We run two lubrication distributors on each of our mobile crushing machines, and greasing them by hand is missed too often.
We need a two-outlet electric grease pump that bolts to the machine frame and feeds both distributors from one reservoir.

1. Output: at least 2.5 cm³/min from each outlet, at the distributors' working pressure of 250 bar.
2. Blocked line: the lines are rated 320 bar and must never see more. A blockage must show at the pump and must not stop the other line. The operator must be able to read each line's pressure there.
3. Grease: NLGI 2, from -25 to 70 °C.
4. Reservoir: at least 4 litres, with the level visible from outside. It is filled by a grease gun whose coupler fits cone-head nipples.
5. Supply: 24 V DC through the machine's own timer and slow 3 A fuse, by a two-core cable.
6. Mounting: upright on a flat plate with two M8 threads, 145 mm apart on a level line.
7. Lines: their fittings screw into G1/8 ports.
8. Room: 300 mm wide, 480 mm high and 220 mm out from the plate, without cable and lines. One fitter holds it up while bolting, so no more than 7 kg empty.
9. Surroundings: outdoors, dust and splash to IP54, shocks of 3 g.
10. Service: high-pressure parts that wear must be changeable with the pump on the machine.
11. Volume and cost: 2,000 a year, at a works cost of no more than €280 each. Tooling must stay within €120,000.

The maker is a turning and assembly shop. It cuts no gears, and every cast or moulded piece needs a tool that this budget pays for.

**Design reasoning**

## What 250 bar asks of a small pump

The speed is set by grease, which needs time to flow into a pump chamber. I take 22 rpm. Then 2.5 cm³/min is 114 mm³ a turn at each outlet.

Plungers suit this small flow and high pressure. A 6 mm plunger has 28.3 mm² of area. At 250 bar it pushes back with 25 × 28.3 = 707 N. With a blocked line the relief valve opens at 276 bar, so the grease's load is then 780 N.

Full, the pump weighs about 9.5 kg. A 3 g shock makes that 280 N, acting 105 mm from the plate.

## Layout: grease above, motor across below

The reservoir stands over the pump chamber, so grease sinks to the inlets. A bought worm gearmotor lies across underneath and turns one eccentric. Two separate pump elements point outward from it, each with its own gauge and relief valve. One blocked line therefore leaves the other working.

| Choice | Taken | Alternative | Why it loses |
|---|---|---|---|
| Reservoir bore | 146 mm | 120 mm | 4 litres need 354 mm of tube; with 156 mm for the rest that is 510 mm, over the 480 allowed |
| Plunger | 6 mm | 8 mm | 1,390 N on the shaft instead of 780 N |
| Angle between elements | 135° | 90° | Each delivers over 107° of a turn, so the two loads would overlap |
| Shaft support | Bearing beyond the cam | Overhung shaft | The gearmotor's own bearing would carry more than 780 N, instead of about 280 N |
| Motor | Worm, across | In line, below | 126 mm of height is left; a 66 mm motor leaves 60 mm for gearhead, cover and cable |
| Reservoir wall | Sawn extruded tube | Moulded pot | A deep mould would take a large share of the tooling money |

The elements are turned 22.5° away from the plate, which brings the outlets toward the fitter. The filling nipple sits between them.

## Seven millimetres of stroke, 4.5 of them useful

The eccentric has a throw of 3.5 mm. A loose ring on it rolls on the plunger heads, so they are not rubbed by a turning cam. Grease enters the barrel by a 3 mm cross hole. The plunger covers it after 2.5 mm, and the remaining 4.5 mm deliver 4.5 × 28.3 = 127 mm³, or 2.8 cm³/min.

A 7 mm ball is the check valve. The return spring, at 5.2 N/mm, is compressed by 10 mm at the inner end of the stroke and 17 mm at the outer end, so it pushes with 52 to 88 N.

The plunger has 0.008 mm of play in its honed bore. Its sealing length, from tip to cross hole, grows only from 0 to 4.5 mm during delivery. That is the price of a simple ported barrel, and the output at full pressure must be measured.

## Keeping 780 N off the gearbox

A 6000 bearing sits in the perforated plate above the cam, 20 mm from the plunger plane. The motor's own bearing is at least 42.5 mm the other way, so with the return spring's 88 N it takes 868 × 20 / 62.5, about 280 N, plus the paddle's drag. It is ordered for 500 N.

The plunger alone asks 780 N × 3.5 mm = 2.7 N m. With friction I estimate 4.5 N m, still to be tested. The motor gives 8 N m, and the rest stirs the grease.

## Making stiff grease go down

A paddle turns with the shaft. Its rubber lip wipes the tube, and its pitched wing presses grease through 54 holes in the plate. Ribs on the plate stop the grease from merely circling.

The tube is polycarbonate, so the level shows. Four tie rods hold the lid at a fixed height, and the tube floats between two O-rings with 2 mm of end play. From 20 to 70 °C it outgrows the steel rods by 280 × 53×10⁻⁶ × 50 = 0.7 mm, which the play absorbs.

## Letting a blocked line speak

A 3 mm ball closes a 1.5 mm seat. At 276 bar it needs only 27.6 × 1.77 = 49 N of spring; a 3 mm seat would need 195 N. Shims set the pressure. Escaping grease leaves by a hole in the valve's hexagon, where it is seen. The cap screws home on the valve body, so turning it cannot raise the setting.

## Pieces, materials and processes

| Pieces | Material | Process | What it asks of the shape |
|---|---|---|---|
| Body with feet | Aluminium A356 | Gravity die casting, machined | 2° draft; suits soles about 11 mm thick |
| Motor box, cover, lid, plate | Aluminium A380 | Pressure die casting | Thin walls, draft |
| Tube | PC | Extruded, sawn, ends bored | Constant section |
| Element bodies, eccentric, relief bodies | 16MnCr5 | Turned, case-hardened | Threads left soft |
| Plungers | 100Cr6 | Cold-headed, hardened, ground | Small head, root radius |
| Cam ring | 100Cr6 | Turned, hardened, ground | Plain ring |
| Hollow bolts, sleeves | 42CrMo4, tempered | Turned | Bar sizes |
| Tie rods, check screws, retainers, caps, guides, spacers | 11SMnPb30 | Turned | Bar sizes |
| Valve blocks | 11SMnPb30 | Milled | Drillings that meet |
| Paddle | S355, 4 mm | Laser-cut, bent | 8 mm inside radius |
| Wiper | NBR | Extruded | One section |
| Cover gasket | Nitrile foam | Die-cut | Flat strip |
| Springs | Spring steel; stainless for the relief | Coiled | Closed ends |

Aluminium housings keep the weight down. The high-pressure pieces are small and steel, and most are turned in-house with no special tool.

Bought: gearmotor with thermal cut-out, gauges, bearing, shaft seal, O-rings, balls, nipple, breather, cable gland and fasteners.

## Building from the shaft outward

1. Press the seal into the body. Add motor box and motor, with three screws from the grease side.
2. Fit key, eccentric with its ring, and a spacer.
3. Add the plate and press in the bearing. Tighten the plate's screws while the shaft centres it.
4. Fit the second spacer, paddle and wiper, then tube, rods and lid.
5. Wire the cover on the bench, plug the motor in and close the box.
6. Screw in the elements, built beforehand as captive cartridges.
7. Clamp on the valve blocks with their hollow bolts.

## Check against the brief

| Need | Verdict |
|---|---|
| 2.5 cm³/min at 250 bar | To be tested, also at 70 °C, where thin oil leaks most; 2.8 by geometry, before leakage |
| Lines below 320 bar | To be tested; opens at 276 bar, and the spring holds the pressure under 320 up to about 0.5 mm of ball lift |
| Blockage shown, other line runs, pressure readable | Met: separate elements, gauges and visible relief vents |
| NLGI 2, -25 to 70 °C | Missed for stiff grades in hard frost: the motor's spare torque covers an estimated shear stress of 2.5 kPa. Before release the 8 N m gearmotor must give way to a stronger one that turns the paddle at -25 °C in a full reservoir of the stiffest NLGI 2 grade in use, within the 3 A, 7 kg and €280 allowed; the model still has the 8 N m gearmotor |
| 4 litres, visible, cone-head nipple | Met: about 4.5 litres |
| 24 V, 3 A | To be tested; 40 W / 24 V = 1.7 A rated |
| M8 at 145 mm | Met: 9 mm holes |
| G1/8 ports | Met: one in each hollow bolt's head, threaded 10 mm deep |
| 300 × 480 × 220 mm | Met: 266 × 436 × 198 |
| 7 kg empty | To be weighed; estimate 5.5 kg |
| IP54 | To be tested; the cover's foam is squeezed by a third |
| 3 g shocks | To be tested; both bolts sit on one line, 18.5 mm above the soles' lower edge, so in a downward shock they pull 280 × 105 / 18.5, about 1.6 kN together. Shocks away from the plate, with the reservoir full, must be tested too |
| Service in place | Met for elements, gauges and relief valves. Motor and shaft seal need the bench and an emptied reservoir |
| €280 and €120,000 | Not costed; sawn tube, bought gearmotor and identical elements serve both. Before release the works cost must be added up, and tools priced for five castings, wiper and gasket |

One hazard stays open: the motor's two plugs are alike. If they are swapped the paddle lifts the grease, so every pump's test run checks the direction. That doesn't catch a swap at a later motor change, or of the cable's cores at the machine. The motor must therefore be ordered with tags of two widths, which the model doesn't have yet, and the fitting instructions must name the red core as plus.

design.py (build123d, millimetres) builds the pieces and their assembly, and ends with product, the parts list, where each made piece names the folder of its shop programs. Its other words: bodies: what moves as one, the first standing still; joins: how the copies of a body hold; joints: a tree, each at 0 in the pose drawn; after: joints that move first; holds_by: the pair that keeps a setting, or hand, or load; flexible: thin and springy; stops: copies that meet at the end of a range; followers: pushed along until they touch; springs: their two ends; cables: drawn only; order: each copy with the way it comes from, and how far; show: about six seconds of the product at work; stands: false if it is held, hung or bolted down; mounted: what a wall, door or bench holds; along: threaded on before the wire is fixed; yearly: how many are made in a year; spec: the ratings, loads, sizes and flows of such a product; harnesses: wires and cables with their ends, holds and runs, cut to length. Part 1 of 2:

FILE: design.py
"""Two-outlet electric grease pump: 24 V, 250 bar, 2.8 cm3/min an outlet, 4.5 litres.

Sizes hold for the pump as it hangs: z up its axis from the motor face, the wall at +y.
Outlines of round pieces are lists of (diameter, z).
"""
from math import cos, pi, radians, sin, sqrt, tan

from build123d import *


# Threads: major diameter, pitch, tap drill
M4, M5, M6, M8, M10, M20 = (4, 0.7, 3.3), (5, 0.8, 4.2), (6, 1, 5), (8, 1.25, 6.8), (10, 1, 9), (20, 1.5, 18.5)
G18 = R18 = (9.73, 0.907, 8.8)  # the taper of R1/8 and Rc1/8 to ISO 7-1 (tap drill 8.2) is drawn and cut straight
DRILL_ANGLE = 140
POINT = 0.5 / tan(radians(DRILL_ANGLE / 2))  # length of a drill's point, in diameters
CAST_DRAFT, DRAFT, EDGE_R = 2, 1, 1.5
LEAD, LEAD_ANGLE = 1, 60  # a lead-in widens a bore by so much, at this included angle

# Body
BODY_D, BODY_TOP, SHOULDER_Z, DOME_Z, DOME_D, CONE_D = 163, 57, 24, 16.5, 117, 134
NECK, NECK_R = 62, 6
CHAMBER_Z, CHAMBER_D = 23, 143
CHAMBER = [(114, CHAMBER_Z), (126, 29), (CHAMBER_D - 2, 29), (CHAMBER_D, BODY_TOP)]
SUMP, SUMP_Z, FLOOR_T = 52, 14.5, 13.5
SEAL_SEAT, SEAL_Z, WEEP_D, WEEP_Z = 22, 6, 3, 3.5
RECESSES, RECESS_DEEP, RECESS_Z = {-45: 27, -135: 27, 90: 123}, 2.5, 47  # middle: width, in degrees
ROD_R, LUG_R, EAR_R, LUG_Z, LUG_SLOPE = 85, 7, 8, 41.5, 37
WALL_Y, FOOT_X, FOOT_T, TOE_T, FOOT_Z = 105, 85, 12, 10.5, 8
HEEL_X, LEG_T, LEG_LEAN, WEB_T, WEB_END, WEB_LEAN = 36.5, 8.5, 18.5, 8, 14, 26
MOUNT_PITCH, MOUNT_D, MOUNT_Z = 145, 9, 28
PORT_ANGLES, FILLER_ANGLE, PORT_Z, PORT_FACE, SPOT_D = (-22.5, -157.5), -90, 39.5, 79, 25
PAD_R, PAD_W, BOSS_D, REGISTER_Z, FILLER_FACE, FILLER_SPOT = 66, 30, 14, 51.5, 80, 13

# Motor box and cover
BOX_X, ARM_X, HEAD_Y, STEP_Y, BACK_Y, BOX_H, BOX_WALL = 35.5, 131, -38.5, -4.5, 61, 53, 3
CORNER_R, NOTCH, BOX_EAR, COVER_H, COVER_EAR, COVER_HOLE = 6, 11, 6, 14.5, 7, 4.5
STUB_X, STUB_Y, STUB_D, STUB_H, STUB_HOLE = 119, 28.5, 10.5, 13, 5.2
BOX_GASKET_T, BOX_GASKET_W, BOX_GAP, STOP_D = 2, 3.5, 1.35, 8
CABLE_D, GROMMET_D, GROMMET_L, GLAND_BOSS, GLAND_TAP, GLAND_H = 4.9, 7, 14.5, 4, 8.5, 15
GLAND_Z, ENTRY_L = BOX_WALL - COVER_H + GLAND_BOSS, GLAND_BOSS + BOX_WALL + STUB_H
BOX_CORNERS = [(-BOX_X, HEAD_Y, 1, 1), (BOX_X, HEAD_Y, -1, 1), (ARM_X, STEP_Y, -1, 1),
               (ARM_X, BACK_Y, -1, -1), (-BOX_X, BACK_Y, 1, -1)]  # x, y and the way inward
COVER_SCREWS = [(x + u * CORNER_R, y + v * CORNER_R) for x, y, u, v in BOX_CORNERS]
COVER_Z = -BOX_H - BOX_GAP

# Reservoir
TUBE_D, TUBE_L, LID_D, LID_H, ROD_AF = 152, 280, 160, 12, 7
TUBE_WALL, SOCKET_D, SOCKET_L, SOCKET_MOUTH, SOCKET_ANGLE = 3, 147, 16, 148.5, 40
TUBE_PLAY = 2  # under the lid, for the tolerances of tube and rods and for heat
TUBE_RING, TUBE_CORD, PLATE_RING, PLATE_CORD = 140, 3, 150, 2  # O-rings; the tube's are stretched onto their grooves
GROOVE_D, GROOVE_W, GROOVE_LAND = SOCKET_D - 2 * 0.8 * TUBE_CORD, 4, 2  # squeezes the cord by 20%
REBATE_D, REBATE_H = 148.4, 0.75 * PLATE_CORD  # squeezes the cord by 25%
TUBE_ID, REGISTER_D = TUBE_D - 2 * TUBE_WALL, TUBE_D + 2
SPIGOT_D, SPIGOT_ID, PLATE_SPIGOT, LID_SPIGOT = SOCKET_D - 0.5, 136, 11, 7
LID_T, LID_HOLE, VENT_BOSS_D, ROD_STUD, ROD_TAP, ROD_TOP, ROD_THREAD = 4, 5.3, 18, 9, 10.5, 17, 8
PLATE_T, RIBS, RIB_T, RIB_H, HUB_D, PLATE_SCREW_R, PLATE_HOLE, PLATE_TAP = 4, 6, 3, 8, 35, 63, 4.5, 17
FEED_D, FEED_PITCH, FEED_RINGS, BOSS_ANGLES = 8, 13, (2, 3, 4), (60, 120, 240, 300)
PLATE_D, RIM_H = REGISTER_D - 0.15, BODY_TOP - REGISTER_Z
PLATE_H = RIM_H + PLATE_SPIGOT
PLATE_GROOVE, LID_GROOVE = PLATE_H - GROOVE_LAND - GROOVE_W, GROOVE_LAND - LID_SPIGOT  # their lower flanks
PLATE_SCREWS = [(PLATE_SCREW_R * cos(radians(a)), PLATE_SCREW_R * sin(radians(a))) for a in BOSS_ANGLES]
LID_Z = BODY_TOP + TUBE_L + TUBE_PLAY + LID_T - LID_H
ROD_L = LID_Z - BODY_TOP
RODS = [(ROD_R * cos(radians(a)), ROD_R * sin(radians(a))) for a in range(45, 360, 90)]

# Drive
PILOT_D, PILOT_H, MOTOR_R, MOTOR_HOLE, MOTOR_SPOT = 18, 2, 18, 6.6, 11
CAN_D, CAN_X, CAN_Z = 50, 104, -30
SEAL_D, SHAFT_D, FLATS, KEY, KEY_L, KEY_SUNK, KEYWAY_R = 12, 10, 7, 3, 16, 1.8, 6.4  # key to DIN 6885
THROW, CAM_D, CAM_L, RING_D, RING_W, RING_PLAY = 3.5, 30, 20, 42, 12, 0.04
CLIP_D, CLIP_SLOT, CLIP_T, CLIP_Z = 28.6, 1.6, 1.5, 6.9  # grooves to DIN 471
SPACER_D, SPACER_BORE, SPACER_L, BEARING_D, BEARING_W, RACE_D = 14, 10.2, 6, 26, 8, 15.1  # bearing 6000
PADDLE_T, ARM_W, ARM_L, BEND_R, LEG_W, LEG_H, PADDLE_PLAY = 4, 24, 58, 8, 20, 235, 0.3
WING_W, WING_L, WING_Y, WING_ANGLE, WIPER_R, WIPER_WALL, WIPER_L = 40, 20, -16, 30, 68, 1.2, 221
BARB_W, BARB_TIP, BARB_L = LEG_W + 1.6, LEG_W - 4, 8
BARB = [(0, -BARB_W / 2), (BARB_L, -BARB_TIP / 2), (BARB_L, BARB_TIP / 2), (0, BARB_W / 2)]
WIPER_X, WIPER_Y, LIP_X = PADDLE_T / 2 + WIPER_WALL, LEG_W / 2 + WIPER_WALL, TUBE_ID / 2 - WIPER_R + 0.3
WIPER = [(-WIPER_X, -WIPER_Y), (WIPER_X, -WIPER_Y), (WIPER_X, 1), (LIP_X - 0.9, -0.7), (LIP_X, 0), (WIPER_X, 3),
         (WIPER_X, WIPER_Y), (-WIPER_X, WIPER_Y)]  # x, y
BEND_X = WIPER_R - PADDLE_T / 2 - BEND_R
BEARING_Z = PORT_Z + CAM_L / 2 + SPACER_L
HUB_H, HUB_SEAT = BEARING_Z + BEARING_W + 1.5 - REGISTER_Z, BEARING_D - 0.01
PADDLE_Z = BEARING_Z + BEARING_W + SPACER_L
MOTOR_SCREWS = [(MOTOR_R * cos(radians(a)), MOTOR_R * sin(radians(a))) for a in range(45, 360, 120)]

# Wiring
TAG_L, TAG_W, TAG_T, TAG_LEAD, TAG_HOLE, TAG_DETENT = 7, 4.8, 0.8, 0.9, 1.4, 3.2  # tabs to IEC 61210
TAG_Y, TAG_Z = 13, -43  # the receptacles slide on between the box's screw notches, just under its rim
GLAND_GRIP, JACKET_END, CABLE_TAIL = 12, 33, 20  # the jacket runs on well past the gland's seal
CORE_L, LOOP_X, LOOP_Y, LOOP_Z = 65, 113, 24, -16  # each core loops behind the motor, so the cover comes 50 off
MOTOR_AMPS, POLES = 3, {"plus": ("+24V", "red", 1), "minus": ("0V", "black", -1)}  # net, colour and side of each tag

# Pump element: z outward from its sealing shoulder
ELEMENT_AF, ELEMENT_H, COLLAR_D, COLLAR_H, ELEMENT_TURNS = 24, 20, 23.8, 3, (-15, 30)
NOSE_D, NOSE_Z, BARREL_D, BARREL_Z, ELEMENT_STUD, INLET_Z, SEAT_Z = 11.5, -47, 17, -25, 14, -20.5, -11.5
BORE, PLUNGER_PLAY, PLUNGER_L, HEAD_D, HEAD_H, WAY_D = 6, 0.008, 41.5, 10, 3, 3
RETAINER_D, RETAINER_T, RETAINER_L, RETAINER_BORE, RETAINER_MOUTH = 16, 2, 5, 6.1, 7.4
PLUNGER_NECK, GRIP_D, GRIP_L = RETAINER_BORE + 0.03, 12.7, 2  # the spring's end coils are 0.3 tight on their seats
CHECK_BALL, CHECK_BORE, CHECK_Z, CHECK_L, CHECK_NOSE, CHECK_PIN = 7, 7.5, 0, 7.5, 3, 5
CHECK_HOLE, CHECK_HOLE_R, CHECK_SLOT = 2, 2.7, 1.5
PORT_RING_T, RING_SEAT, RING_T, RING_SUNK, ELEMENT_TAP = 1.5, 14, 1, 0.6, 18.5  # seats for DIN 7603 rings
RING_PROUD = RING_T - RING_SUNK  # the ring alone takes the squeeze
ELEMENT_R = PORT_FACE + PORT_RING_T
CAM_ANGLE = FILLER_ANGLE + 180
LIFT = THROW * cos(radians(CAM_ANGLE - PORT_ANGLES[0]))
PLUNGER_R = RING_D / 2 + LIFT
SPRING_R = PLUNGER_R + HEAD_H + RETAINER_T
CHECK_BALL_Z = SEAT_Z + sqrt(CHECK_BALL**2 - BORE**2) / 2

# Valve block: z along the hollow bolt, x to the gauge, y to the relief valve
SLEEVE_D, SLEEVE_GAP, BLOCK_EDGE, BLOCK_X, BLOCK_Y, BLOCK_T, BLOCK_CHAMFER = 12, 3.5, 10, 16, 26, 16, 0.6
FLANGE_D, FLANGE_T = 13.5, 1  # the sleeve's flanges cover its rings, and are sunk with them
SLEEVE_L, SLEEVE_SUNK = SLEEVE_GAP + 2 * FLANGE_T, FLANGE_T + RING_T
BOLT_AF, BOLT_HEAD, OUTLET_MOUTH = 17, 16, 10.5
BOLT_L, BOLT_THREAD, BOLT_HOLE, BOLT_BORE, WAIST_D, WAIST_W, OUTLET_TAP = 31, 13, 10.2, 3.5, 9, 6, 10
GAUGE_Y, GAUGE_C, GAUGE_D, BEZEL_D, DIAL_D, GAUGE_BACK, GAUGE_FRONT = 15, 49, 55.5, 60, 50, 8.5, 15.5
GAUGE_STUD, GAUGE_TAP, RELIEF_PORT_TAP, DIAL_Z, DIAL_SWEEP, DIAL_BAR, RATED_BAR = 6, 9.5, 9.5, 11, 270, 400, 250

# Relief valve: z outward from the block
RELIEF_AF, RELIEF_D, RELIEF_HEX, RELIEF_NECK, CAP_Z, CAP_H, VENT_D = 15, 12, (4, 10.5), 14.5, 16.5, 8.5, 2.5
RELIEF_BAR, RELIEF_STUD, RELIEF_SEAT, RELIEF_SEAT_Z, RELIEF_BALL, RELIEF_BORE = 276, 8, 1.5, 5, 3, 6.5
RELIEF_WAY_Z, RELIEF_CONE_Z, RELIEF_NOSE, CAP_DEEP, CAP_TAP = 1, 6, 2.5, 7, 5.5
GUIDE_D, GUIDE_T, GUIDE_PIN, GUIDE_L, DIMPLE_D, SHIM_T = 6.3, 2.5, 2.9, 15.6, 4, 0.5
RELIEF_H = CAP_Z + CAP_DEEP
RELIEF_BALL_Z = RELIEF_SEAT_Z + sqrt(RELIEF_BALL**2 - RELIEF_SEAT**2) / 2
GUIDE_Z = RELIEF_BALL_Z + RELIEF_BALL / 2 / sin(radians(DRILL_ANGLE / 2)) - DIMPLE_D * POINT

# Springs
RETURN_SPRING = dict(wire=1.8, outer=16, active_coils=7, free_length=43, fitted_length=ELEMENT_R + BARREL_Z - SPRING_R)
CHECK_SPRING = dict(wire=0.5, outer=5, active_coils=5, free_length=10)
CHECK_SPRING_Z = CHECK_BALL_Z + sqrt(CHECK_BALL**2 - (CHECK_SPRING["outer"] - 2 * CHECK_SPRING["wire"])**2) / 2
CHECK_SPRING["fitted_length"] = CHECK_Z - CHECK_SPRING_Z
RELIEF_SPRING_Z = GUIDE_Z + GUIDE_T + SHIM_T  # shims are picked on a test pump: 0.1 gives 9 bar
RELIEF_SPRING, RELIEF_RATE = dict(wire=1.1, outer=6, active_coils=7, fitted_length=RELIEF_H - RELIEF_SPRING_Z), 15.6  # N/mm
RELIEF_SPRING["free_length"] = round(RELIEF_SPRING["fitted_length"] + RELIEF_BAR / 10 * pi / 4 * RELIEF_SEAT**2 / RELIEF_RATE, 1)
CHECK_LIFT = CHECK_Z - CHECK_PIN - CHECK_BALL_Z - CHECK_BALL / 2
RELIEF_LIFT = RELIEF_H - GUIDE_Z - GUIDE_L

UP, DOWN = (Align.CENTER, Align.CENTER, Align.MIN), (Align.CENTER, Align.CENTER, Align.MAX)


def stud(thread, length):
    """A male thread under a shoulder at z = 0, with its chamfer and relief."""
    d, pitch, _ = thread
    root, relief = d - 1.5 * pitch, 1.5 * pitch
    return [(root, -length), (d, 0.75 * pitch - length), (d, -relief), (root, -relief), (root, 0)]


PLATE_FOOT = [(REBATE_D, 0), (REBATE_D, REBATE_H), (PLATE_D, REBATE_H), (PLATE_D, RIM_H)]
PLATE_TOP = [(SPIGOT_D, RIM_H), (SPIGOT_D, PLATE_GROOVE), (GROOVE_D, PLATE_GROOVE), (GROOVE_D, PLATE_GROOVE + GROOVE_W),
             (SPIGOT_D, PLATE_GROOVE + GROOVE_W), (SPIGOT_D, PLATE_H - 0.5), (SPIGOT_D - 1, PLATE_H)]
ROD_END = [(d, ROD_L - z) for d, z in [*stud(M5, ROD_TOP)[:2], (M5[0], 0)]]
ELEMENT = [(NOSE_D - 2, NOSE_Z), (NOSE_D, NOSE_Z + 1), (NOSE_D, BARREL_Z - GRIP_L - 1), (GRIP_D, BARREL_Z - GRIP_L), (GRIP_D, BARREL_Z),
           (BARREL_D, BARREL_Z), (BARREL_D, -ELEMENT_STUD), *stud(M20, ELEMENT_STUD), (COLLAR_D, 0), (COLLAR_D, COLLAR_H)]
PLUNGER = [(HEAD_D, 0), (HEAD_D, HEAD_H), (PLUNGER_NECK, HEAD_H), (PLUNGER_NECK, HEAD_H + RETAINER_L),
           (BORE - PLUNGER_PLAY, HEAD_H + RETAINER_L), (BORE - PLUNGER_PLAY, PLUNGER_L)]
RETAINER = [(RETAINER_D, 0), (RETAINER_D, RETAINER_T), (GRIP_D, RETAINER_T), (GRIP_D, RETAINER_T + GRIP_L), (NOSE_D, RETAINER_L)]
CHECK_SCREW = [(3, -CHECK_PIN), (3, 0), (8.7, 0), (8.7, CHECK_NOSE), (M10[0], CHECK_NOSE + 0.65), (M10[0], CHECK_L)]
SLEEVE = [(FLANGE_D, 0), (FLANGE_D, FLANGE_T), (SLEEVE_D, FLANGE_T),
          (SLEEVE_D, SLEEVE_L - FLANGE_T), (FLANGE_D, SLEEVE_L - FLANGE_T), (FLANGE_D, SLEEVE_L)]
BOLT_WAIST = (-(BLOCK_T + WAIST_W) / 2, -(BLOCK_T - WAIST_W) / 2)
BOLT = [*stud(M10, BOLT_L)[:2], (M10[0], BOLT_WAIST[0]), *[(WAIST_D, z) for z in BOLT_WAIST], (M10[0], BOLT_WAIST[1]), (M10[0], 0)]
RELIEF_FOOT = [*stud(M10, RELIEF_STUD), (RELIEF_D, 0), (RELIEF_D, RELIEF_HEX[0]),
               (RELIEF_AF - 0.5, RELIEF_HEX[0]), (RELIEF_AF + 3, RELIEF_HEX[0] + 1)]
RELIEF_TOP = [(RELIEF_AF + 3, RELIEF_HEX[1] - 1), (RELIEF_AF - 0.5, RELIEF_HEX[1]), (RELIEF_D, RELIEF_HEX[1]),
              (RELIEF_D, RELIEF_NECK - 1), (M10[0], RELIEF_NECK), (M10[0], RELIEF_H - RELIEF_NOSE - 0.75),
              (8.5, RELIEF_H - RELIEF_NOSE), (8.5, RELIEF_H)]
CAP = [(RELIEF_D, 0), (RELIEF_D, CAP_H - 0.4), (RELIEF_D - 0.8, CAP_H)]
GUIDE = [(GUIDE_D, 0), (GUIDE_D, GUIDE_T), (GUIDE_PIN, GUIDE_T), (GUIDE_PIN, GUIDE_L)]


# Features that many pieces share

def half(outline, rounds=()):
    """The half section of a round outline; rounds gives its first corners their radii."""
    with BuildSketch(Plane.XZ) as section:
        Polygon((0, outline[0][1]), *[(d / 2, z) for d, z in outline if d], (0, outline[-1][1]), align=None)
        for (d, z), r in zip(outline, rounds):
            fillet(section.vertices().sort_by_distance((d / 2, z))[0], r)
    return section.sketch


def drill(mouth, d, depth, point=POINT):
    """Drills from a location along its -z."""
    with BuildPart() as hole:
        revolve(half([(0, -depth - d * point), (d, -depth), (d, 0)]))
    add(mouth * hole.part, mode=Mode.SUBTRACT)


def tap(mouth, thread, depth):
    """A tapped hole, drilled a pitch and a half deeper."""
    drill(mouth, thread[2], depth + 1.5 * thread[1])
    drill(mouth, thread[0], depth, 0)


def countersink(mouth, d, angle=LEAD_ANGLE):
    with BuildPart() as cone:
        revolve(half([(0, -d / 2 / tan(radians(angle / 2))), (d, 0)]))
    add(mouth * cone.part, mode=Mode.SUBTRACT)


def hexagon(flats, z0, z1, mode=Mode.ADD, rotation=0):
    with BuildSketch(Plane.XY.offset(z0)) as section:
        RegularPolygon(flats / 2, 6, major_radius=False, rotation=rotation)
    extrude(section.sketch, z1 - z0, mode=mode)


def drafted(plan, height, angle=DRAFT, edge=0):
    """A prism that narrows away from its plan, with its far edge rounded."""
    with BuildPart() as prism:
        extrude(plan, height, dir=(0, 0, 1))
        draft(prism.faces().filter_by(Axis.Z, reverse=True), Plane(plan.center(), z_dir=(0, 0, height)), angle)
        if edge:
            fillet(prism.edges().group_by(Axis.Z)[-1 if height > 0 else 0], edge)
    return prism.part


def ring(outer, inner, height):
    with BuildPart() as piece:
        Cylinder(outer / 2, height, align=UP)
        Hole(inner / 2)
    return piece.part


def coil(spring):
    return ring(spring["outer"], spring["outer"] - 2 * spring["wire"], spring["fitted_length"])


def radial(angle, r=0):
    """On a port's axis: z points outward, x to the lid."""
    return Rot(Z=angle) * Plane((r, 0, PORT_Z), (0, 0, 1), (1, 0, 0)).location


def ears(radius):
    """Four ears of 60 degrees, rounded about the tie rods."""
    with BuildSketch() as ear:
        with Locations((ROD_R + 2 * radius - 18, 0)):
            RegularPolygon(18, 3)
        fillet(ear.vertices().sort_by(Axis.X)[-1], radius)
    return [Rot(Z=a) * ear.face() for a in range(45, 360, 90)]


def box_outline(inset=0, notched=True):
    """The L of box and cover as (x, y, radius), with a notch for each screw."""
    corners = []
    for x, y, u, v in BOX_CORNERS:
        x, y, r = x + u * inset, y + v * inset, 2 if inset else 3
        notch = [(x, y + v * NOTCH, r), (x + u * NOTCH, y + v * NOTCH, NOTCH - CORNER_R + inset), (x + u * NOTCH, y, r)]
        corners.append(notch[::u * v] if notched else [(x, y, CORNER_R)])
    corners.insert(2, [(BOX_X - inset, STEP_Y + inset, 3 + inset)])
    return sum(corners, [])


def box_plan(inset=0, notched=True):
    outline = box_outline(inset, notched)
    with BuildSketch() as plan:
        Polygon(*[(x, y) for x, y, _ in outline], align=None)
        for x, y, r in outline:
            fillet(plan.vertices().sort_by_distance((x, y))[0], r)
    return plan.face()


# Housing

def foot():
    """The foot at +x: a block with a pocket that leaves sole, leaning leg and web."""
    top, root, back = WALL_Y - WEB_END, NECK / 2 - 3, Plane.XY.offset(BODY_TOP)
    web_x = FOOT_X - (top - root) * tan(radians(WEB_LEAN))

    def on_leg(y, outward=0):
        return HEEL_X + outward - (WALL_Y - y) * tan(radians(LEG_LEAN)), y

    with BuildSketch(Plane.XY.offset(FOOT_Z)) as pocket:
        knee = on_leg(WALL_Y - TOE_T, LEG_T)
        Polygon(knee, on_leg(0, LEG_T), (BODY_D, 0), (BODY_D, knee[1]), align=None)
        fillet(pocket.vertices().sort_by_distance(knee)[0], 7.5)
    with BuildPart() as piece:
        with BuildSketch(back):
            Polygon((FOOT_X, top), (FOOT_X, WALL_Y), on_leg(WALL_Y), on_leg(root), (web_x, root), align=None)
        extrude(amount=FOOT_Z - BODY_TOP)
        draft(piece.faces().filter_by(Axis.Z, reverse=True).sort_by(Axis.Y)[:-1], back, -CAST_DRAFT)
        fillet(piece.edges().sort_by_distance((HEEL_X, WALL_Y, PORT_Z))[0], 5)
        add(drafted(pocket.sketch.face(), BODY_TOP - WEB_T - FOOT_Z, CAST_DRAFT, EDGE_R), mode=Mode.SUBTRACT)
        fillet(piece.edges().group_by(Axis.Z)[0].sort_by(Axis.X)[-1], 3)
        fillet(piece.edges().group_by(Axis.Z)[0].filter_by_position(Axis.Y, NECK, WALL_Y).filter_by(Axis.Y, reverse=True), EDGE_R)
    return piece.part


def body_casting():
    def rim_d(z):
        return BODY_D - 2 * (BODY_TOP - z) * tan(radians(CAST_DRAFT))

    slope = tan(radians(LUG_SLOPE))
    with BuildPart() as recesses:  # a shallow field round each lug; the two at the feet run together
        with BuildSketch(Plane.XY.offset(SHOULDER_Z)):
            for angle, width in RECESSES.items():
                spread = tan(radians(width / 2))
                Polygon(*[(abs(r), r * spread) for r in (-20, -ROD_R, ROD_R, 20)], align=None, rotation=angle)
        extrude(amount=BODY_TOP - SHOULDER_Z, taper=CAST_DRAFT)
        revolve(half([*[(rim_d(z) - 2 * RECESS_DEEP, z) for z in (SHOULDER_Z, RECESS_Z)],
                      (BODY_D + 5, RECESS_Z + 5), (2 * BODY_D, BODY_TOP)]), mode=Mode.SUBTRACT)
    with BuildPart() as lugs:
        add([drafted(Pos(Z=BODY_TOP) * ear, SHOULDER_Z - BODY_TOP, CAST_DRAFT) for ear in ears(LUG_R)])
        revolve(half([(2 * (ROD_R + r), LUG_Z + r * slope) for r in (-14, 25)]), mode=Mode.INTERSECT)
        fillet([e for face in lugs.faces() if face.normal_at().Z < -0.5 for e in face.edges() if e.bounding_box().max.Z > LUG_Z], EDGE_R)
    with BuildPart() as core:
        revolve(half(CHAMBER, (4, 4, 3)))
        with BuildSketch(Plane.XY.offset(CHAMBER_Z)):  # pads for the element threads, bosses for the plate's screws
            with Locations([Rot(Z=a) * Pos(PAD_R + 10, 0) for a in PORT_ANGLES]):
                RectangleRounded(20, PAD_W, 3)
            with Locations([Rot(Z=a) * Pos(PLATE_SCREW_R + BOSS_D / 2, 0) for a in BOSS_ANGLES]):
                SlotCenterToCenter(BOSS_D, BOSS_D)
        extrude(amount=BODY_TOP - CHAMBER_Z, taper=CAST_DRAFT, mode=Mode.SUBTRACT)
        with BuildSketch(Plane.YX.offset(-CHAMBER_Z)):
            RectangleRounded(SUMP, SUMP, 5)
        extrude(amount=CHAMBER_Z - SUMP_Z, taper=CAST_DRAFT)
        fillet(core.edges().group_by(Axis.Z)[0], 2)
    with BuildPart() as body:
        revolve(half([(DOME_D, DOME_Z), (CONE_D, SHOULDER_Z), (rim_d(SHOULDER_Z), SHOULDER_Z), (BODY_D, BODY_TOP)], (5, 2)))
        add(recesses, mode=Mode.SUBTRACT)
        fillet(body.faces().filter_by(Axis.Z).sort_by(Axis.Z)[1].outer_wire().edges().filter_by(GeomType.CIRCLE), EDGE_R)
        with BuildSketch(Plane.YX.offset(-DOME_Z)):
            RectangleRounded(NECK, NECK, NECK_R)
        extrude(amount=DOME_Z, taper=CAST_DRAFT)
        fillet(body.faces().filter_by(Axis.Z).sort_by(Axis.Z)[1].inner_wires().edges(), EDGE_R)
        add([right := foot(), right.mirror(Plane.YZ)])
        add(lugs)
        add(core, mode=Mode.SUBTRACT)
    return body.part


def make_body():
    with BuildPart() as body:
        add(body_casting())
        drill(Pos(Z=BODY_TOP), REGISTER_D, BODY_TOP - REGISTER_Z, 0)
        chamfer(body.edges(Select.LAST).filter_by(GeomType.CIRCLE).group_by(Axis.Z)[-1], LEAD / 2)
        Hole(PILOT_D / 2)  # H8 for the motor's pilot
        drill(Pos(Z=SUMP_Z), SEAL_SEAT, SUMP_Z - SEAL_Z, 0)  # H8 for the shaft seal 12 x 22 x 7 to DIN 3760
        countersink(Pos(Z=SUMP_Z), SEAL_SEAT + LEAD)
        drill(Pos(0, NECK / 2, WEEP_Z) * Rot(X=-90), WEEP_D, NECK / 2)  # lets out what passes the seal
        for x, y in PLATE_SCREWS:
            tap(Pos(x, y, BODY_TOP), M4, PLATE_TAP)
        for x, y in MOTOR_SCREWS:
            drill(Pos(x, y, CHAMBER_Z), MOTOR_HOLE, CHAMBER_Z)
            drill(Pos(x, y, CHAMBER_Z), MOTOR_SPOT, CHAMBER_Z - FLOOR_T, 0)
        for x, y in RODS:
            tap(Pos(x, y, BODY_TOP), M6, ROD_TAP)
        for angle in PORT_ANGLES:  # element ports M20 x 1.5
            drill(radial(angle, ROD_R), SPOT_D, ROD_R - PORT_FACE, 0)
            drill(radial(angle, PORT_FACE), M20[0], PORT_FACE - PAD_R, 0)
        drill(radial(FILLER_ANGLE, ROD_R), FILLER_SPOT, ROD_R - FILLER_FACE, 0)  # the nipple's seat
        drill(radial(FILLER_ANGLE, FILLER_FACE), M10[0], FILLER_FACE - PAD_R, 0)  # filler M10 x 1
        with Locations(Plane.XZ.offset(FOOT_T - WALL_Y) * Pos(0, MOUNT_Z)), GridLocations(MOUNT_PITCH, 0, 2, 1):
            Hole(MOUNT_D / 2, FOOT_T)  # for two M8 wall bolts
    return body.part


def box_casting():
    with BuildPart() as box:
        add(drafted(box_plan(), BOX_H))
        add(drafted(box_plan(notched=False), BOX_EAR))
        add(drafted(box_plan(BOX_WALL), BOX_H - BOX_WALL, edge=1), mode=Mode.SUBTRACT)
    return box.part


def make_motor_box():
    with BuildPart() as box:
        add(box_casting())
        Hole(PILOT_D / 2 + 0.25)
        with Locations(MOTOR_SCREWS):
            Hole(MOTOR_HOLE / 2)
        with Locations(COVER_SCREWS):
            Hole(M4[0] / 2)
    return box.part


def cover_casting():
    with BuildPart() as cover:
        add(drafted(box_plan(), -COVER_H, edge=2.5))
        with Locations((STUB_X, STUB_Y, -COVER_H)):
            Cone(STUB_D / 2 - 0.5, STUB_D / 2, STUB_H, align=DOWN)
        fillet(cover.edges(Select.LAST).filter_by(GeomType.CIRCLE), 1)
        add(drafted(box_plan(notched=False), -COVER_EAR, edge=EDGE_R))
        add(drafted(box_plan(BOX_WALL), BOX_WALL - COVER_H, edge=1), mode=Mode.SUBTRACT)
        with Locations(COVER_SCREWS):  # stops land on the box and set the gasket's squeeze
            Cone(STOP_D / 2, STOP_D / 2 - 0.1, BOX_GAP, align=UP)
        with Locations((STUB_X, STUB_Y, GLAND_Z)):  # boss for the cable gland
            Cone(BOSS_D / 2, BOSS_D / 2 - 0.3, GLAND_BOSS, align=DOWN)
        fillet(cover.edges(Select.LAST).sort_by(Axis.Z)[0], 0.6)
    return cover.part


def make_cover():
    with BuildPart() as cover:
        add(cover_casting())
        with Locations(COVER_SCREWS):
            Hole(COVER_HOLE / 2)
        with Locations((STUB_X, STUB_Y, GLAND_Z)):
            CounterBoreHole(M8[2] / 2, M8[0] / 2, GLAND_TAP)
    return cover.part


def make_cover_gasket():
    with BuildPart() as gasket:
        with BuildSketch():
            add(box_plan())
            add(box_plan(BOX_GASKET_W), mode=Mode.SUBTRACT)
        extrude(amount=BOX_GASKET_T)
    return gasket.part


# Reservoir

def make_tube():
    with BuildPart() as tube:  # stands on the plate between two O-rings; the tie rods put no load on it
        add(ring(TUBE_D, TUBE_ID, TUBE_L))
        for mouth in Rot(X=180), Pos(Z=TUBE_L):  # bored for the O-rings
            drill(mouth, SOCKET_D, SOCKET_L, 0)
            countersink(mouth, SOCKET_MOUTH, SOCKET_ANGLE)
    return tube.part


def lid_casting():
    seat = LID_H - LID_T
    with BuildPart() as lid:
        with BuildSketch() as plan:
            Circle(LID_D / 2)
            add(ears(EAR_R))
            fillet([v for v in plan.vertices() if Vector(v).length < ROD_R and abs(v.Y) > 1], 5)
        extrude(amount=LID_H, taper=1.5)
        revolve(half([(REGISTER_D, seat), (REGISTER_D + 0.8, 0)]), mode=Mode.SUBTRACT)
        revolve(half([(SPIGOT_D - 0.7, -LID_SPIGOT), (SPIGOT_D, seat)]))
        revolve(half([(SPIGOT_ID + 1.4, -LID_SPIGOT), (SPIGOT_ID, seat)]), mode=Mode.SUBTRACT)
        revolve(half([(VENT_BOSS_D, 3), (VENT_BOSS_D + 2, seat)]))
        fillet(lid.edges().filter_by_position(Axis.Z, seat - 0.1, seat + 0.1).filter_by(GeomType.CIRCLE), 0.5)
    return lid.part


def make_lid():
    with BuildPart() as lid:
        add(lid_casting())
        add(Pos(Z=LID_GROOVE) * ring(TUBE_D, GROOVE_D, GROOVE_W), mode=Mode.SUBTRACT)
        Hole(G18[0] / 2)  # G1/8 for the breather
        with Locations(RODS):
            Hole(LID_HOLE / 2)
    return lid.part


def make_tie_rod():
    with BuildPart() as rod:  # the lid lies on the hexagon's end; the nuts take 2 N m
        hexagon(ROD_AF, 0, ROD_L)
        revolve(half(stud(M6, ROD_STUD)))
        revolve(half(ROD_END))
    return rod.part


def plate_blank(outline):
    """Hub, ribs and feed holes, inside a round outline."""
    with BuildPart() as field:
        revolve(half([(SPIGOT_ID, PLATE_T), (SPIGOT_ID + 1.2, PLATE_H)]))
        revolve(half([(HUB_D, PLATE_T), (HUB_D - 1, HUB_H)]), mode=Mode.SUBTRACT)
        with BuildSketch(Plane.XY.offset(PLATE_T)):  # ribs keep the grease from circling with the paddle
            with PolarLocations((SPIGOT_ID + HUB_D) / 4, RIBS, 180 / RIBS):
                Rectangle((SPIGOT_D - HUB_D) / 2, RIB_T)
        extrude(amount=RIB_H, taper=3, mode=Mode.SUBTRACT)
        fillet(field.edges().group_by(Axis.Z)[0], 0.8)
    with BuildPart() as plate:
        revolve(half(outline))
        add(field, mode=Mode.SUBTRACT)
        for n in FEED_RINGS:
            with Locations((0, 0, PLATE_T)), PolarLocations(n * FEED_PITCH, n * RIBS, 180 / RIBS * (1 + 1 / n)):
                Cone(FEED_D / 2 - 0.4, FEED_D / 2, PLATE_T + 1, align=DOWN, mode=Mode.SUBTRACT)
    return plate.part


def make_perforated_plate():
    with BuildPart() as plate:
        add(plate_blank(PLATE_FOOT + PLATE_TOP))
        Hole(HUB_SEAT / 2)  # K7 for bearing 6000; no shoulder, since the motor locates the shaft
        countersink(Pos(Z=HUB_H), HUB_SEAT + LEAD)
        with Locations(PLATE_SCREWS):
            Hole(PLATE_HOLE / 2)
    return plate.part


def paddle_outline(leg=0, wing=0, tip=()):
    """The arm, drawn on past the start of its two bends by these lengths."""
    w, x, wing_x = ARM_W / 2, BEND_X, WING_W - ARM_L
    return [(-ARM_L, WING_Y - wing), (wing_x, WING_Y - wing), (wing_x, -w), (w, -w), (x - w, -LEG_W / 2),
            (x + leg, -LEG_W / 2), *[(x + leg + u, v) for u, v in tip], (x + leg, LEG_W / 2), (x - w, LEG_W / 2), (w, w), (-ARM_L, w)]


def flange(width, angle, length):
    """A bent flange of the paddle, leaving the origin along +x."""
    with BuildPart() as piece:
        with BuildLine(Plane.XZ):
            bend = JernArc((0, PADDLE_T / 2), (1, 0), BEND_R + PADDLE_T / 2, angle)
            PolarLine(bend @ 1, length, angle)
        with BuildSketch(Plane.YZ):
            Rectangle(width, PADDLE_T, align=(Align.CENTER, Align.MIN))
        sweep()
    return piece.part


def make_paddle():
    with BuildPart() as paddle:
        with BuildSketch():
            Polygon(*paddle_outline(), align=None)
            with BuildSketch(mode=Mode.SUBTRACT):  # fits the two flats of the shaft
                Circle((SHAFT_D + PADDLE_PLAY) / 2)
                Rectangle(ARM_W, FLATS + PADDLE_PLAY, mode=Mode.INTERSECT)
        extrude(amount=PADDLE_T)
        add(Pos(BEND_X, 0) * flange(LEG_W, 90, LEG_H - PADDLE_T - BEND_R))
        with BuildSketch(Plane((WIPER_R, 0, LEG_H), (0, 0, 1), (1, 0, 0))):  # keeps the wiper on as the grease rises
            Polygon(*BARB, align=None)
        extrude(amount=PADDLE_T / 2, both=True)
        add(Pos(WING_W / 2 - ARM_L, WING_Y) * Rot(Z=-90) * flange(WING_W, WING_ANGLE, WING_L))  # presses the grease down
    return paddle.part


def make_wiper():
    with BuildPart() as wiper:  # a flat sleeve that runs edge first, with a trailing lip on the wall
        with BuildSketch():
            Polygon(*WIPER, align=None)
            Rectangle(PADDLE_T, LEG_W, mode=Mode.SUBTRACT)
        extrude(amount=WIPER_L)
    return wiper.part


# Cam

def make_eccentric():
    with BuildPart() as cam:  # about the middle of its journal; the shaft lies at -x
        Cylinder((CAM_D - RING_PLAY) / 2, CAM_L)
        chamfer(cam.edges().sort_by(Axis.Z)[-1], LEAD / 2)
        for z in -CLIP_Z, CLIP_Z:
            add(Pos(Z=z - CLIP_SLOT / 2) * ring(RING_D, CLIP_D, CLIP_SLOT), mode=Mode.SUBTRACT)
        with Locations((-THROW, 0)):
            Hole(SHAFT_D / 2)
            Box(KEYWAY_R, KEY, CAM_L, align=(Align.MIN, Align.CENTER, Align.CENTER), mode=Mode.SUBTRACT)
    return cam.part


def make_cam_ring():
    return ring(RING_D, CAM_D, RING_W)


def make_spacer():
    return ring(SPACER_D, SPACER_BORE, SPACER_L)


# Pump element and valves

def make_element_body():
    with BuildPart() as element:
        revolve(half(ELEMENT))
        hexagon(ELEMENT_AF, COLLAR_H, ELEMENT_H)
        Hole(BORE / 2)
        mouth = Pos(Z=ELEMENT_H)
        drill(mouth, CHECK_BORE, ELEMENT_H - SEAT_Z - (CHECK_BORE - BORE) * POINT)  # the bore's edge is the check seat
        drill(mouth, M10[2], ELEMENT_H - CHECK_Z, 0)  # its floor is the check screw's shoulder
        drill(mouth, M10[0], ELEMENT_TAP, 0)
        drill(mouth, RING_SEAT, SLEEVE_SUNK, 0)
        countersink(Pos(Z=NOSE_Z) * Rot(X=180), BORE + LEAD)
        with Locations(Pos(Z=INLET_Z) * Rot(Y=90)):
            Hole(WAY_D / 2)
    return element.part


def make_plunger():
    with BuildPart() as plunger:
        revolve(half(PLUNGER, (0.2, 0.2, 0.5)))
    return plunger.part


def make_spring_retainer():
    with BuildPart() as retainer:  # pressed on the plunger's neck; the spring ties it to the element
        revolve(half(RETAINER))
        Hole(RETAINER_BORE / 2)
        countersink(Rot(X=180), RETAINER_MOUTH, 90)
    return retainer.part


def make_check_screw():
    with BuildPart() as screw:  # tightened on a shoulder, which sets the ball's lift
        revolve(half(CHECK_SCREW))
        with PolarLocations(CHECK_HOLE_R, 2):
            Hole(CHECK_HOLE / 2)
        with Locations((0, 0, CHECK_L)):  # the driver's slot also joins both holes to the hollow bolt's bore
            Box(M10[0] + 1, CHECK_SLOT, CHECK_SLOT, align=DOWN, mode=Mode.SUBTRACT)
    return screw.part


def make_hollow_bolt():
    with BuildPart() as bolt:  # 20 N m beds its three soft iron rings
        revolve(half(BOLT))
        hexagon(BOLT_AF, 0, BOLT_HEAD)
        tap(Pos(Z=BOLT_HEAD), G18, OUTLET_TAP)  # the outlet: G1/8 port to ISO 1179
        Hole(BOLT_BORE / 2)
        countersink(Pos(Z=BOLT_HEAD), OUTLET_MOUTH, 90)
        drill(Pos(0, -WAIST_D / 2, -BLOCK_T / 2) * Rot(X=90), WAY_D, WAIST_D / 2)
    return bolt.part


def make_sleeve():
    with BuildPart() as sleeve:
        revolve(half(SLEEVE))
        Hole(BOLT_HOLE / 2)
    return sleeve.part


RELIEF_PORT = Plane((0, BLOCK_Y, BLOCK_T / 2), (1, 0, 0), (0, 1, 0)).location
GAUGE_PORT = Plane((BLOCK_X, GAUGE_Y, BLOCK_T / 2), (0, -1, 0), (1, 0, 0)).location


def make_valve_block():
    with BuildPart() as block:
        with Locations((-BLOCK_EDGE, -BLOCK_EDGE)):
            Box(BLOCK_EDGE + BLOCK_X, BLOCK_EDGE + BLOCK_Y, BLOCK_T, align=Align.MIN)
        chamfer(block.edges().filter_by(Axis.Z), BLOCK_CHAMFER)
        chamfer(block.edges().filter_by(Plane.XY), BLOCK_CHAMFER)
        Hole(BOLT_HOLE / 2)
        tap(RELIEF_PORT, M10, RELIEF_PORT_TAP)
        drill(RELIEF_PORT, WAY_D, BLOCK_Y - WAY_D)
        drill(GAUGE_PORT, R18[2], BLOCK_X)
        drill(GAUGE_PORT, R18[0], GAUGE_TAP, 0)  # Rc1/8 to ISO 7-1
        for mouth, depth in (Rot(X=180), SLEEVE_SUNK), (Pos(Z=BLOCK_T), RING_SUNK), (RELIEF_PORT, RING_SUNK):
            drill(mouth, RING_SEAT, depth, 0)
    return block.part


def make_relief_body():
    with BuildPart() as valve:
        revolve(half(RELIEF_FOOT + RELIEF_TOP))
        hexagon(RELIEF_AF, -RELIEF_STUD, RELIEF_H, Mode.INTERSECT)
        Hole(RELIEF_SEAT / 2)
        drill(Pos(Z=-RELIEF_STUD) * Rot(X=180), WAY_D, RELIEF_STUD + RELIEF_WAY_Z)
        drill(Pos(Z=RELIEF_H), RELIEF_BORE, RELIEF_H - RELIEF_CONE_Z)
        drill(Pos(Z=RELIEF_H), WAY_D, RELIEF_H - RELIEF_SEAT_Z, 0)  # the lapped land round the seat
        drill(Pos(0, -RELIEF_AF / 2, sum(RELIEF_HEX) / 2) * Rot(X=90), VENT_D, RELIEF_AF / 2)
    return valve.part


def make_relief_cap():
    with BuildPart() as cap:  # screwed home on the body's end, so it can neither raise the setting nor take away the lift
        revolve(half(CAP))
        drill(Rot(X=180), M10[2], CAP_DEEP, 0)
        drill(Rot(X=180), M10[0], CAP_TAP, 0)
    return cap.part


def make_ball_guide():
    with BuildPart() as guide:
        revolve(half(GUIDE))
        Cone(DIMPLE_D / 2, 0, DIMPLE_D * POINT, align=UP, mode=Mode.SUBTRACT)
    return guide.part


def make_return_spring():
    return coil(RETURN_SPRING)


def make_check_spring():
    return coil(CHECK_SPRING)


def make_relief_spring():
    return coil(RELIEF_SPRING)


# Bought parts

WORM = Pos(0, STUB_Y, CAN_Z) * Rot(Y=90)
DIAL = Pos(Z=GAUGE_C) * Rot(X=90)


def make_gearmotor():
    with BuildPart() as can:
        revolve(half([(18, -22), (18, 30), (CAN_D, 38), (CAN_D, CAN_X), (14, CAN_X), (14, CAN_X + 5)]))
    with BuildPart() as motor:
        revolve(half([(60, -40), (60, -14), (48, -10), (48, -BOX_WALL), (PILOT_D - 0.05, -BOX_WALL), (PILOT_D - 0.05, PILOT_H)]))
        add(WORM * can.part)
        drill(Pos(Z=3), SEAL_D + 0.1, 3 - CAN_Z, 0)
        for x, y in MOTOR_SCREWS:
            drill(Pos(x, y, -BOX_WALL), M6[0], 14, 0)
    return motor.part


def make_motor_tags():
    with BuildPart() as tags:  # each receptacle latches in the hole of its tag
        with GridLocations(0, 2 * TAG_Y, 1, 2):
            Box(TAG_L, TAG_T, TAG_W)
        chamfer(tags.edges().filter_by(Axis.Y).group_by(Axis.X)[-1], TAG_LEAD)
        with Locations(Pos(X=TAG_L / 2 - TAG_DETENT) * Rot(X=90)):
            Hole(TAG_HOLE / 2)
    return tags.part


KEY_SEAT = Pos(SHAFT_D / 2 - KEY_SUNK, 0, PORT_Z) * Rot(Y=90)


def make_key():
    with BuildPart() as key:
        with BuildSketch():
            SlotOverall(KEY_L, KEY)
        extrude(amount=KEY)
    return key.part


def make_motor_shaft():
    shoulder, end, d = PORT_Z - CAM_L / 2, PADDLE_Z + PADDLE_T - 0.5, SHAFT_D - 0.01
    with BuildPart() as shaft:
        revolve(half([(SEAL_D, CAN_Z), (SEAL_D, shoulder - 1.5), (SEAL_D - 0.8, shoulder), (d, shoulder),  # the cone opens the seal's lip
                      (d, end - 0.3), (d - 0.6, end), (M6[0], end), (M6[0], end + 11)]))
        add(KEY_SEAT * make_key(), mode=Mode.SUBTRACT)
        with Locations((0, 0, PADDLE_Z - 1)), GridLocations(0, FLATS + 2, 1, 2):
            Box(SHAFT_D, 2, PADDLE_T + 1, align=UP, mode=Mode.SUBTRACT)
    return shaft.part


def make_shaft_seal():
    with BuildPart() as seal:  # the lip faces the grease
        revolve(half([(SEAL_SEAT, 0), (SEAL_SEAT, 7), (19.5, 7), (19.5, 2), (16.5, 2), (16.5, 6.5)]))
        revolve(half([(15, 0), (SEAL_D - 0.2, 5), (15, 6.5)]), mode=Mode.SUBTRACT)
    return seal.part


def make_circlip():
    r, lug, gap = CLIP_D / 2, 5, 4.2
    with BuildPart() as clip:
        with BuildSketch() as flat:
            with Locations((0, 0.7)):
                Circle(r + 2.8)
            Rectangle(gap + 8, r + lug, align=(Align.CENTER, Align.MAX))
            Circle(r + lug, mode=Mode.INTERSECT)
            Circle(r, mode=Mode.SUBTRACT)
            Rectangle(gap, 2 * r, align=(Align.CENTER, Align.MAX), mode=Mode.SUBTRACT)
            fillet(flat.vertices(), 0.5)
            with PolarLocations(r + 3, 2, -104, 28, endpoint=True):
                Circle(1, mode=Mode.SUBTRACT)
        extrude(amount=CLIP_T)
    return clip.part


def make_cable_gland():
    with BuildPart() as gland:  # stands inside the cover; its dome nut squeezes a seal onto the cable
        revolve(half([(10, GLAND_H), (10, 0), (M8[0], 0), (M8[0], -6)], [2]))
        hexagon(11, 0, 3)
        hexagon(11, 6, 12)
        Hole(CABLE_D / 2)
    return gland.part


def make_o_ring(bore, cord):
    with BuildPart() as o_ring:
        Torus((bore + cord) / 2, cord / 2)
    return o_ring.part


def make_ball(d):
    with BuildPart() as ball:
        Sphere(d / 2)
    return ball.part


def make_cap_screw(d, length, head, socket):
    with BuildPart() as screw:
        revolve(half([(d - 1, -length), (d, 0.5 - length), (d, 0), (head, 0), (head, 0.9 * d), (0.9 * head, d)]))
        hexagon(socket, 0.45 * d, d, Mode.SUBTRACT)
    return screw.part


def make_lock_nut():
    with BuildPart() as nut:
        revolve(half([(9.8, 0), (12, 0.7), (12, 4.5), (9.4, 5.2), (8, 7)]))
        hexagon(10, 0, 7, Mode.INTERSECT)
        Hole(M6[0] / 2)
    return nut.part


def make_dome_nut():
    with BuildPart() as nut:
        revolve(half([(7.6, 10), (7.6, 4), (9.6, 3.4), (9.6, 0.6), (7.8, 0)], [3.7]))
        hexagon(8, 0, 10, Mode.INTERSECT)
        Hole(M5[0] / 2, 6)
    return nut.part


def make_breather():
    with BuildPart() as breather:  # open under its hood: lets air in, and grease out when overfilled
        revolve(half([(G18[0], -8), (G18[0], 0), (8, 0), (8, 10), (15, 10), (15, 11)]))
        hexagon(13, 0, 3.5)
        drill(Pos(Z=-8) * Rot(X=180), 5, 17)
        drill(Pos(5, 0, 7.5) * Rot(Y=90), 3, 10)
        add(Pos(Z=5.5) * ring(15, 13, 4.5))
    return breather.part


def make_filling_nipple():
    with BuildPart() as nipple:  # cone head to DIN 71412 A, which the coupler of a gun or filling pump grips
        revolve(half([(8.8, -5.5), (M10[0], -4.9), (M10[0], 0), (6, 0), (6, 3), (4.9, 4.4), (4.9, 5.8), (6.5, 6.8), (6.5, 7.9), (3.2, 10.5)]))
        hexagon(11, 0, 3, rotation=30)
        drill(Pos(Z=10.5), 2, 0.5, 0)
        add(Pos(Z=9.6) * make_ball(1.8))
        drill(Pos(Z=-5.5) * Rot(X=180), 2.5, 8.5)
    return nipple.part


def make_gauge():
    with BuildPart() as case:
        revolve(half([(GAUGE_D, -GAUGE_BACK), (GAUGE_D, DIAL_Z)], [2]))
        revolve(half([(BEZEL_D, DIAL_Z), (BEZEL_D, GAUGE_FRONT)], [2, 2]))
        drill(Pos(Z=GAUGE_FRONT), DIAL_D, GAUGE_FRONT - DIAL_Z, 0)
    with BuildPart() as gauge:  # its taper seals in the thread over more than a turn, so it is tightened on until the dial faces out
        revolve(half([(R18[0], -GAUGE_STUD), (R18[0], 1.5), (15, 1.5), (15, 7.5), (13, 7.5), (13, 16.5)]))
        hexagon(17, 7.5, 13)
        with Locations((0, 0, 16.5)):
            Box(14, 14, 8, align=UP)
        add(DIAL * case.part)
        drill(Pos(Z=-GAUGE_STUD) * Rot(X=180), WAY_D, 12)
    return gauge.part


def make_gauge_dial():
    with BuildPart() as dial:
        Cylinder(DIAL_D / 2, 0.5, align=UP)
        for ticks, length in (41, 1.5), (9, 3):
            with Locations((0, 0, 0.5)), PolarLocations(DIAL_D / 2 - 2 - length / 2, ticks, -45, DIAL_SWEEP, endpoint=True):
                Box(length, length / 6, 0.4, mode=Mode.SUBTRACT)
    return dial.part


def make_gauge_pointer():
    with BuildPart() as pointer:
        with BuildSketch(Plane.XY.offset(0.5)):
            Polygon((-6, -0.8), (19, -0.2), (19, 0.2), (-6, 0.8), align=None, rotation=DIAL_SWEEP - 45)
        extrude(amount=0.5)
        Cylinder(2, 1, align=UP)
    return pointer.part


def make_gauge_window():
    with BuildPart() as window:
        Cylinder(DIAL_D / 2, 1.5, align=UP)
    return window.part


PUMP = Pos(Z=WALL_Y) * Rot(X=-90)
SHAFT = PUMP * Rot(Z=CAM_ANGLE)
CAM = SHAFT * Pos(THROW, 0, PORT_Z)
FILLER = PUMP * radial(FILLER_ANGLE, FILLER_FACE)
PORTS = [PUMP * radial(angle) for angle in PORT_ANGLES]
ELEMENTS = [port * Pos(Z=ELEMENT_R) for port in PORTS]
BLOCKS = [element * Pos(Z=ELEMENT_H + SLEEVE_GAP) for element in ELEMENTS]
BOLTS = [block * Pos(Z=BLOCK_T + RING_PROUD) for block in BLOCKS]
RELIEFS = [block * RELIEF_PORT * Pos(Z=RING_PROUD) for block in BLOCKS]
GAUGES = [block * GAUGE_PORT for block in BLOCKS]
DIALS = [gauge * DIAL * Pos(Z=DIAL_Z) for gauge in GAUGES]
ENTRY = PUMP * Pos(STUB_X, STUB_Y, COVER_Z + GLAND_Z)
TAGS = PUMP * Pos(CAN_X + TAG_L / 2, STUB_Y, TAG_Z)
RING_SEATS = [Pos(Z=-SLEEVE_GAP - SLEEVE_SUNK), Pos(Z=FLANGE_T), Pos(Z=BLOCK_T - RING_SUNK), RELIEF_PORT * Pos(Z=-RING_SUNK)]
GROOVES = [REGISTER_Z + PLATE_GROOVE, LID_Z + LID_GROOVE]

if __name__ == "__main__":
    assembly = Compound(children=[
        PUMP * make_body(),  # Body-1
        PUMP * Pos(Z=-BOX_H) * make_motor_box(),  # Motor box-1
        PUMP * Pos(Z=COVER_Z) * make_cover_gasket(),  # Cover gasket-1
        PUMP * Pos(Z=COVER_Z) * make_cover(),  # Cover-1
        *[PUMP * Pos(x, y, COVER_Z - COVER_EAR) * Rot(X=180) * make_cap_screw(4, 14, 7, 3) for x, y in COVER_SCREWS],  # Cover screw
        PUMP * Pos(Z=BODY_TOP) * make_tube(),  # Tube-1
        *[PUMP * Pos(Z=z + GROOVE_W / 2) * make_o_ring(GROOVE_D, TUBE_CORD) for z in GROOVES],  # Tube O-ring
        PUMP * Pos(Z=LID_Z) * make_lid(),  # Lid-1
        PUMP * Pos(Z=LID_Z + LID_H) * make_breather(),  # Breather-1
        *[PUMP * Pos(x, y, BODY_TOP) * Rot(Z=45) * make_tie_rod() for x, y in RODS],  # Tie rod
        *[PUMP * Pos(x, y, LID_Z + LID_H) * make_dome_nut() for x, y in RODS],  # Dome nut
        FILLER * make_filling_nipple(),  # Filling nipple-1
        PUMP * make_gearmotor(),  # Gearmotor-1
        TAGS * make_motor_tags(),  # Motor tags-1
        ENTRY * Rot(Z=30) * make_cable_gland(),  # Cable gland-1
        ENTRY * Pos(Z=-ENTRY_L - 0.5) * ring(GROMMET_D, STUB_HOLE, GROMMET_L),  # Cable grommet-1
        SHAFT * make_motor_shaft(),  # Motor shaft-1
        PUMP * Pos(Z=SEAL_Z) * make_shaft_seal(),  # Shaft seal-1
        *[PUMP * Pos(x, y, FLOOR_T) * ring(10, 6.2, 1) for x, y in MOTOR_SCREWS],  # Screw sealing ring
        *[PUMP * Pos(x, y, FLOOR_T + 1) * make_cap_screw(6, 30, 10, 5) for x, y in MOTOR_SCREWS],  # Motor screw
        SHAFT * KEY_SEAT * make_key(),  # Key-1
        CAM * make_eccentric(),  # Eccentric-1
        CAM * Pos(Z=-RING_W / 2) * make_cam_ring(),  # Cam ring-1
        *[CAM * Pos(Z=z - CLIP_T / 2) * make_circlip() for z in (-CLIP_Z, CLIP_Z)],  # Circlip
        *[SHAFT * Pos(Z=z - SPACER_L) * make_spacer() for z in (BEARING_Z, PADDLE_Z)],  # Spacer
        SHAFT * Pos(Z=BEARING_Z) * ring(RACE_D, SHAFT_D, BEARING_W),  # Bearing inner ring-1
        PUMP * Pos(Z=BEARING_Z) * ring(BEARING_D, RACE_D + 0.5, BEARING_W),  # Bearing outer ring-1
        PUMP * Pos(Z=REGISTER_Z) * make_perforated_plate(),  # Perforated plate-1
        PUMP * Pos(Z=REGISTER_Z + REBATE_H / 2) * make_o_ring(PLATE_RING, PLATE_CORD),  # Plate O-ring-1
        *[PUMP * Pos(x, y, REGISTER_Z + PLATE_T) * make_cap_screw(4, 14, 7, 3) for x, y in PLATE_SCREWS],  # Plate screw
        SHAFT * Pos(Z=PADDLE_Z) * make_paddle(),  # Paddle-1
        SHAFT * Pos(WIPER_R, 0, PADDLE_Z + LEG_H - WIPER_L) * make_wiper(),  # Wiper-1
        SHAFT * Pos(Z=PADDLE_Z + PADDLE_T) * ring(18, 6.4, 1.6),  # Shaft washer-1
        SHAFT * Pos(Z=PADDLE_Z + PADDLE_T + 1.6) * make_lock_nut(),  # Shaft nut-1
        *[p * Pos(Z=PORT_FACE) * ring(24, 20.2, PORT_RING_T) for p in PORTS],  # Port sealing ring
        *[e * Rot(Z=turn) * make_element_body() for e, turn in zip(ELEMENTS, ELEMENT_TURNS)],  # Element body
        *[p * Pos(Z=PLUNGER_R) * make_plunger() for p in PORTS],  # Plunger
        *[p * Pos(Z=PLUNGER_R + HEAD_H) * make_spring_retainer() for p in PORTS],  # Spring retainer
        *[p * Pos(Z=SPRING_R) * make_return_spring() for p in PORTS],  # Return spring
        *[e * Pos(Z=CHECK_BALL_Z) * make_ball(CHECK_BALL) for e in ELEMENTS],  # Check ball
        *[e * Pos(Z=CHECK_SPRING_Z) * make_check_spring() for e in ELEMENTS],  # Check spring
        *[e * Pos(Z=CHECK_Z) * make_check_screw() for e in ELEMENTS],  # Check screw
        *[e * Pos(Z=ELEMENT_H - FLANGE_T) * make_sleeve() for e in ELEMENTS],  # Sleeve
        *[b * make_valve_block() for b in BLOCKS],  # Valve block
        *[b * seat * ring(13.5, 10.2, RING_T) for b in BLOCKS for seat in RING_SEATS],  # Sealing ring
        *[b * make_hollow_bolt() for b in BOLTS],  # Hollow bolt
        *[r * make_relief_body() for r in RELIEFS],  # Relief body
        *[r * Pos(Z=RELIEF_BALL_Z) * make_ball(RELIEF_BALL) for r in RELIEFS],  # Relief ball
        *[r * Pos(Z=GUIDE_Z) * make_ball_guide() for r in RELIEFS],  # Ball guide
        *[r * Pos(Z=GUIDE_Z + GUIDE_T) * ring(6, 3, SHIM_T) for r in RELIEFS],  # Relief shim
        *[r * Pos(Z=RELIEF_SPRING_Z) * make_relief_spring() for r in RELIEFS],  # Relief spring
        *[r * Pos(Z=CAP_Z) * make_relief_cap() for r in RELIEFS],  # Relief cap
        *[g * make_gauge() for g in GAUGES],  # Gauge
        *[d * make_gauge_dial() for d in DIALS],  # Gauge dial
        *[d * Pos(Z=0.5) * make_gauge_pointer() for d in DIALS],  # Gauge pointer
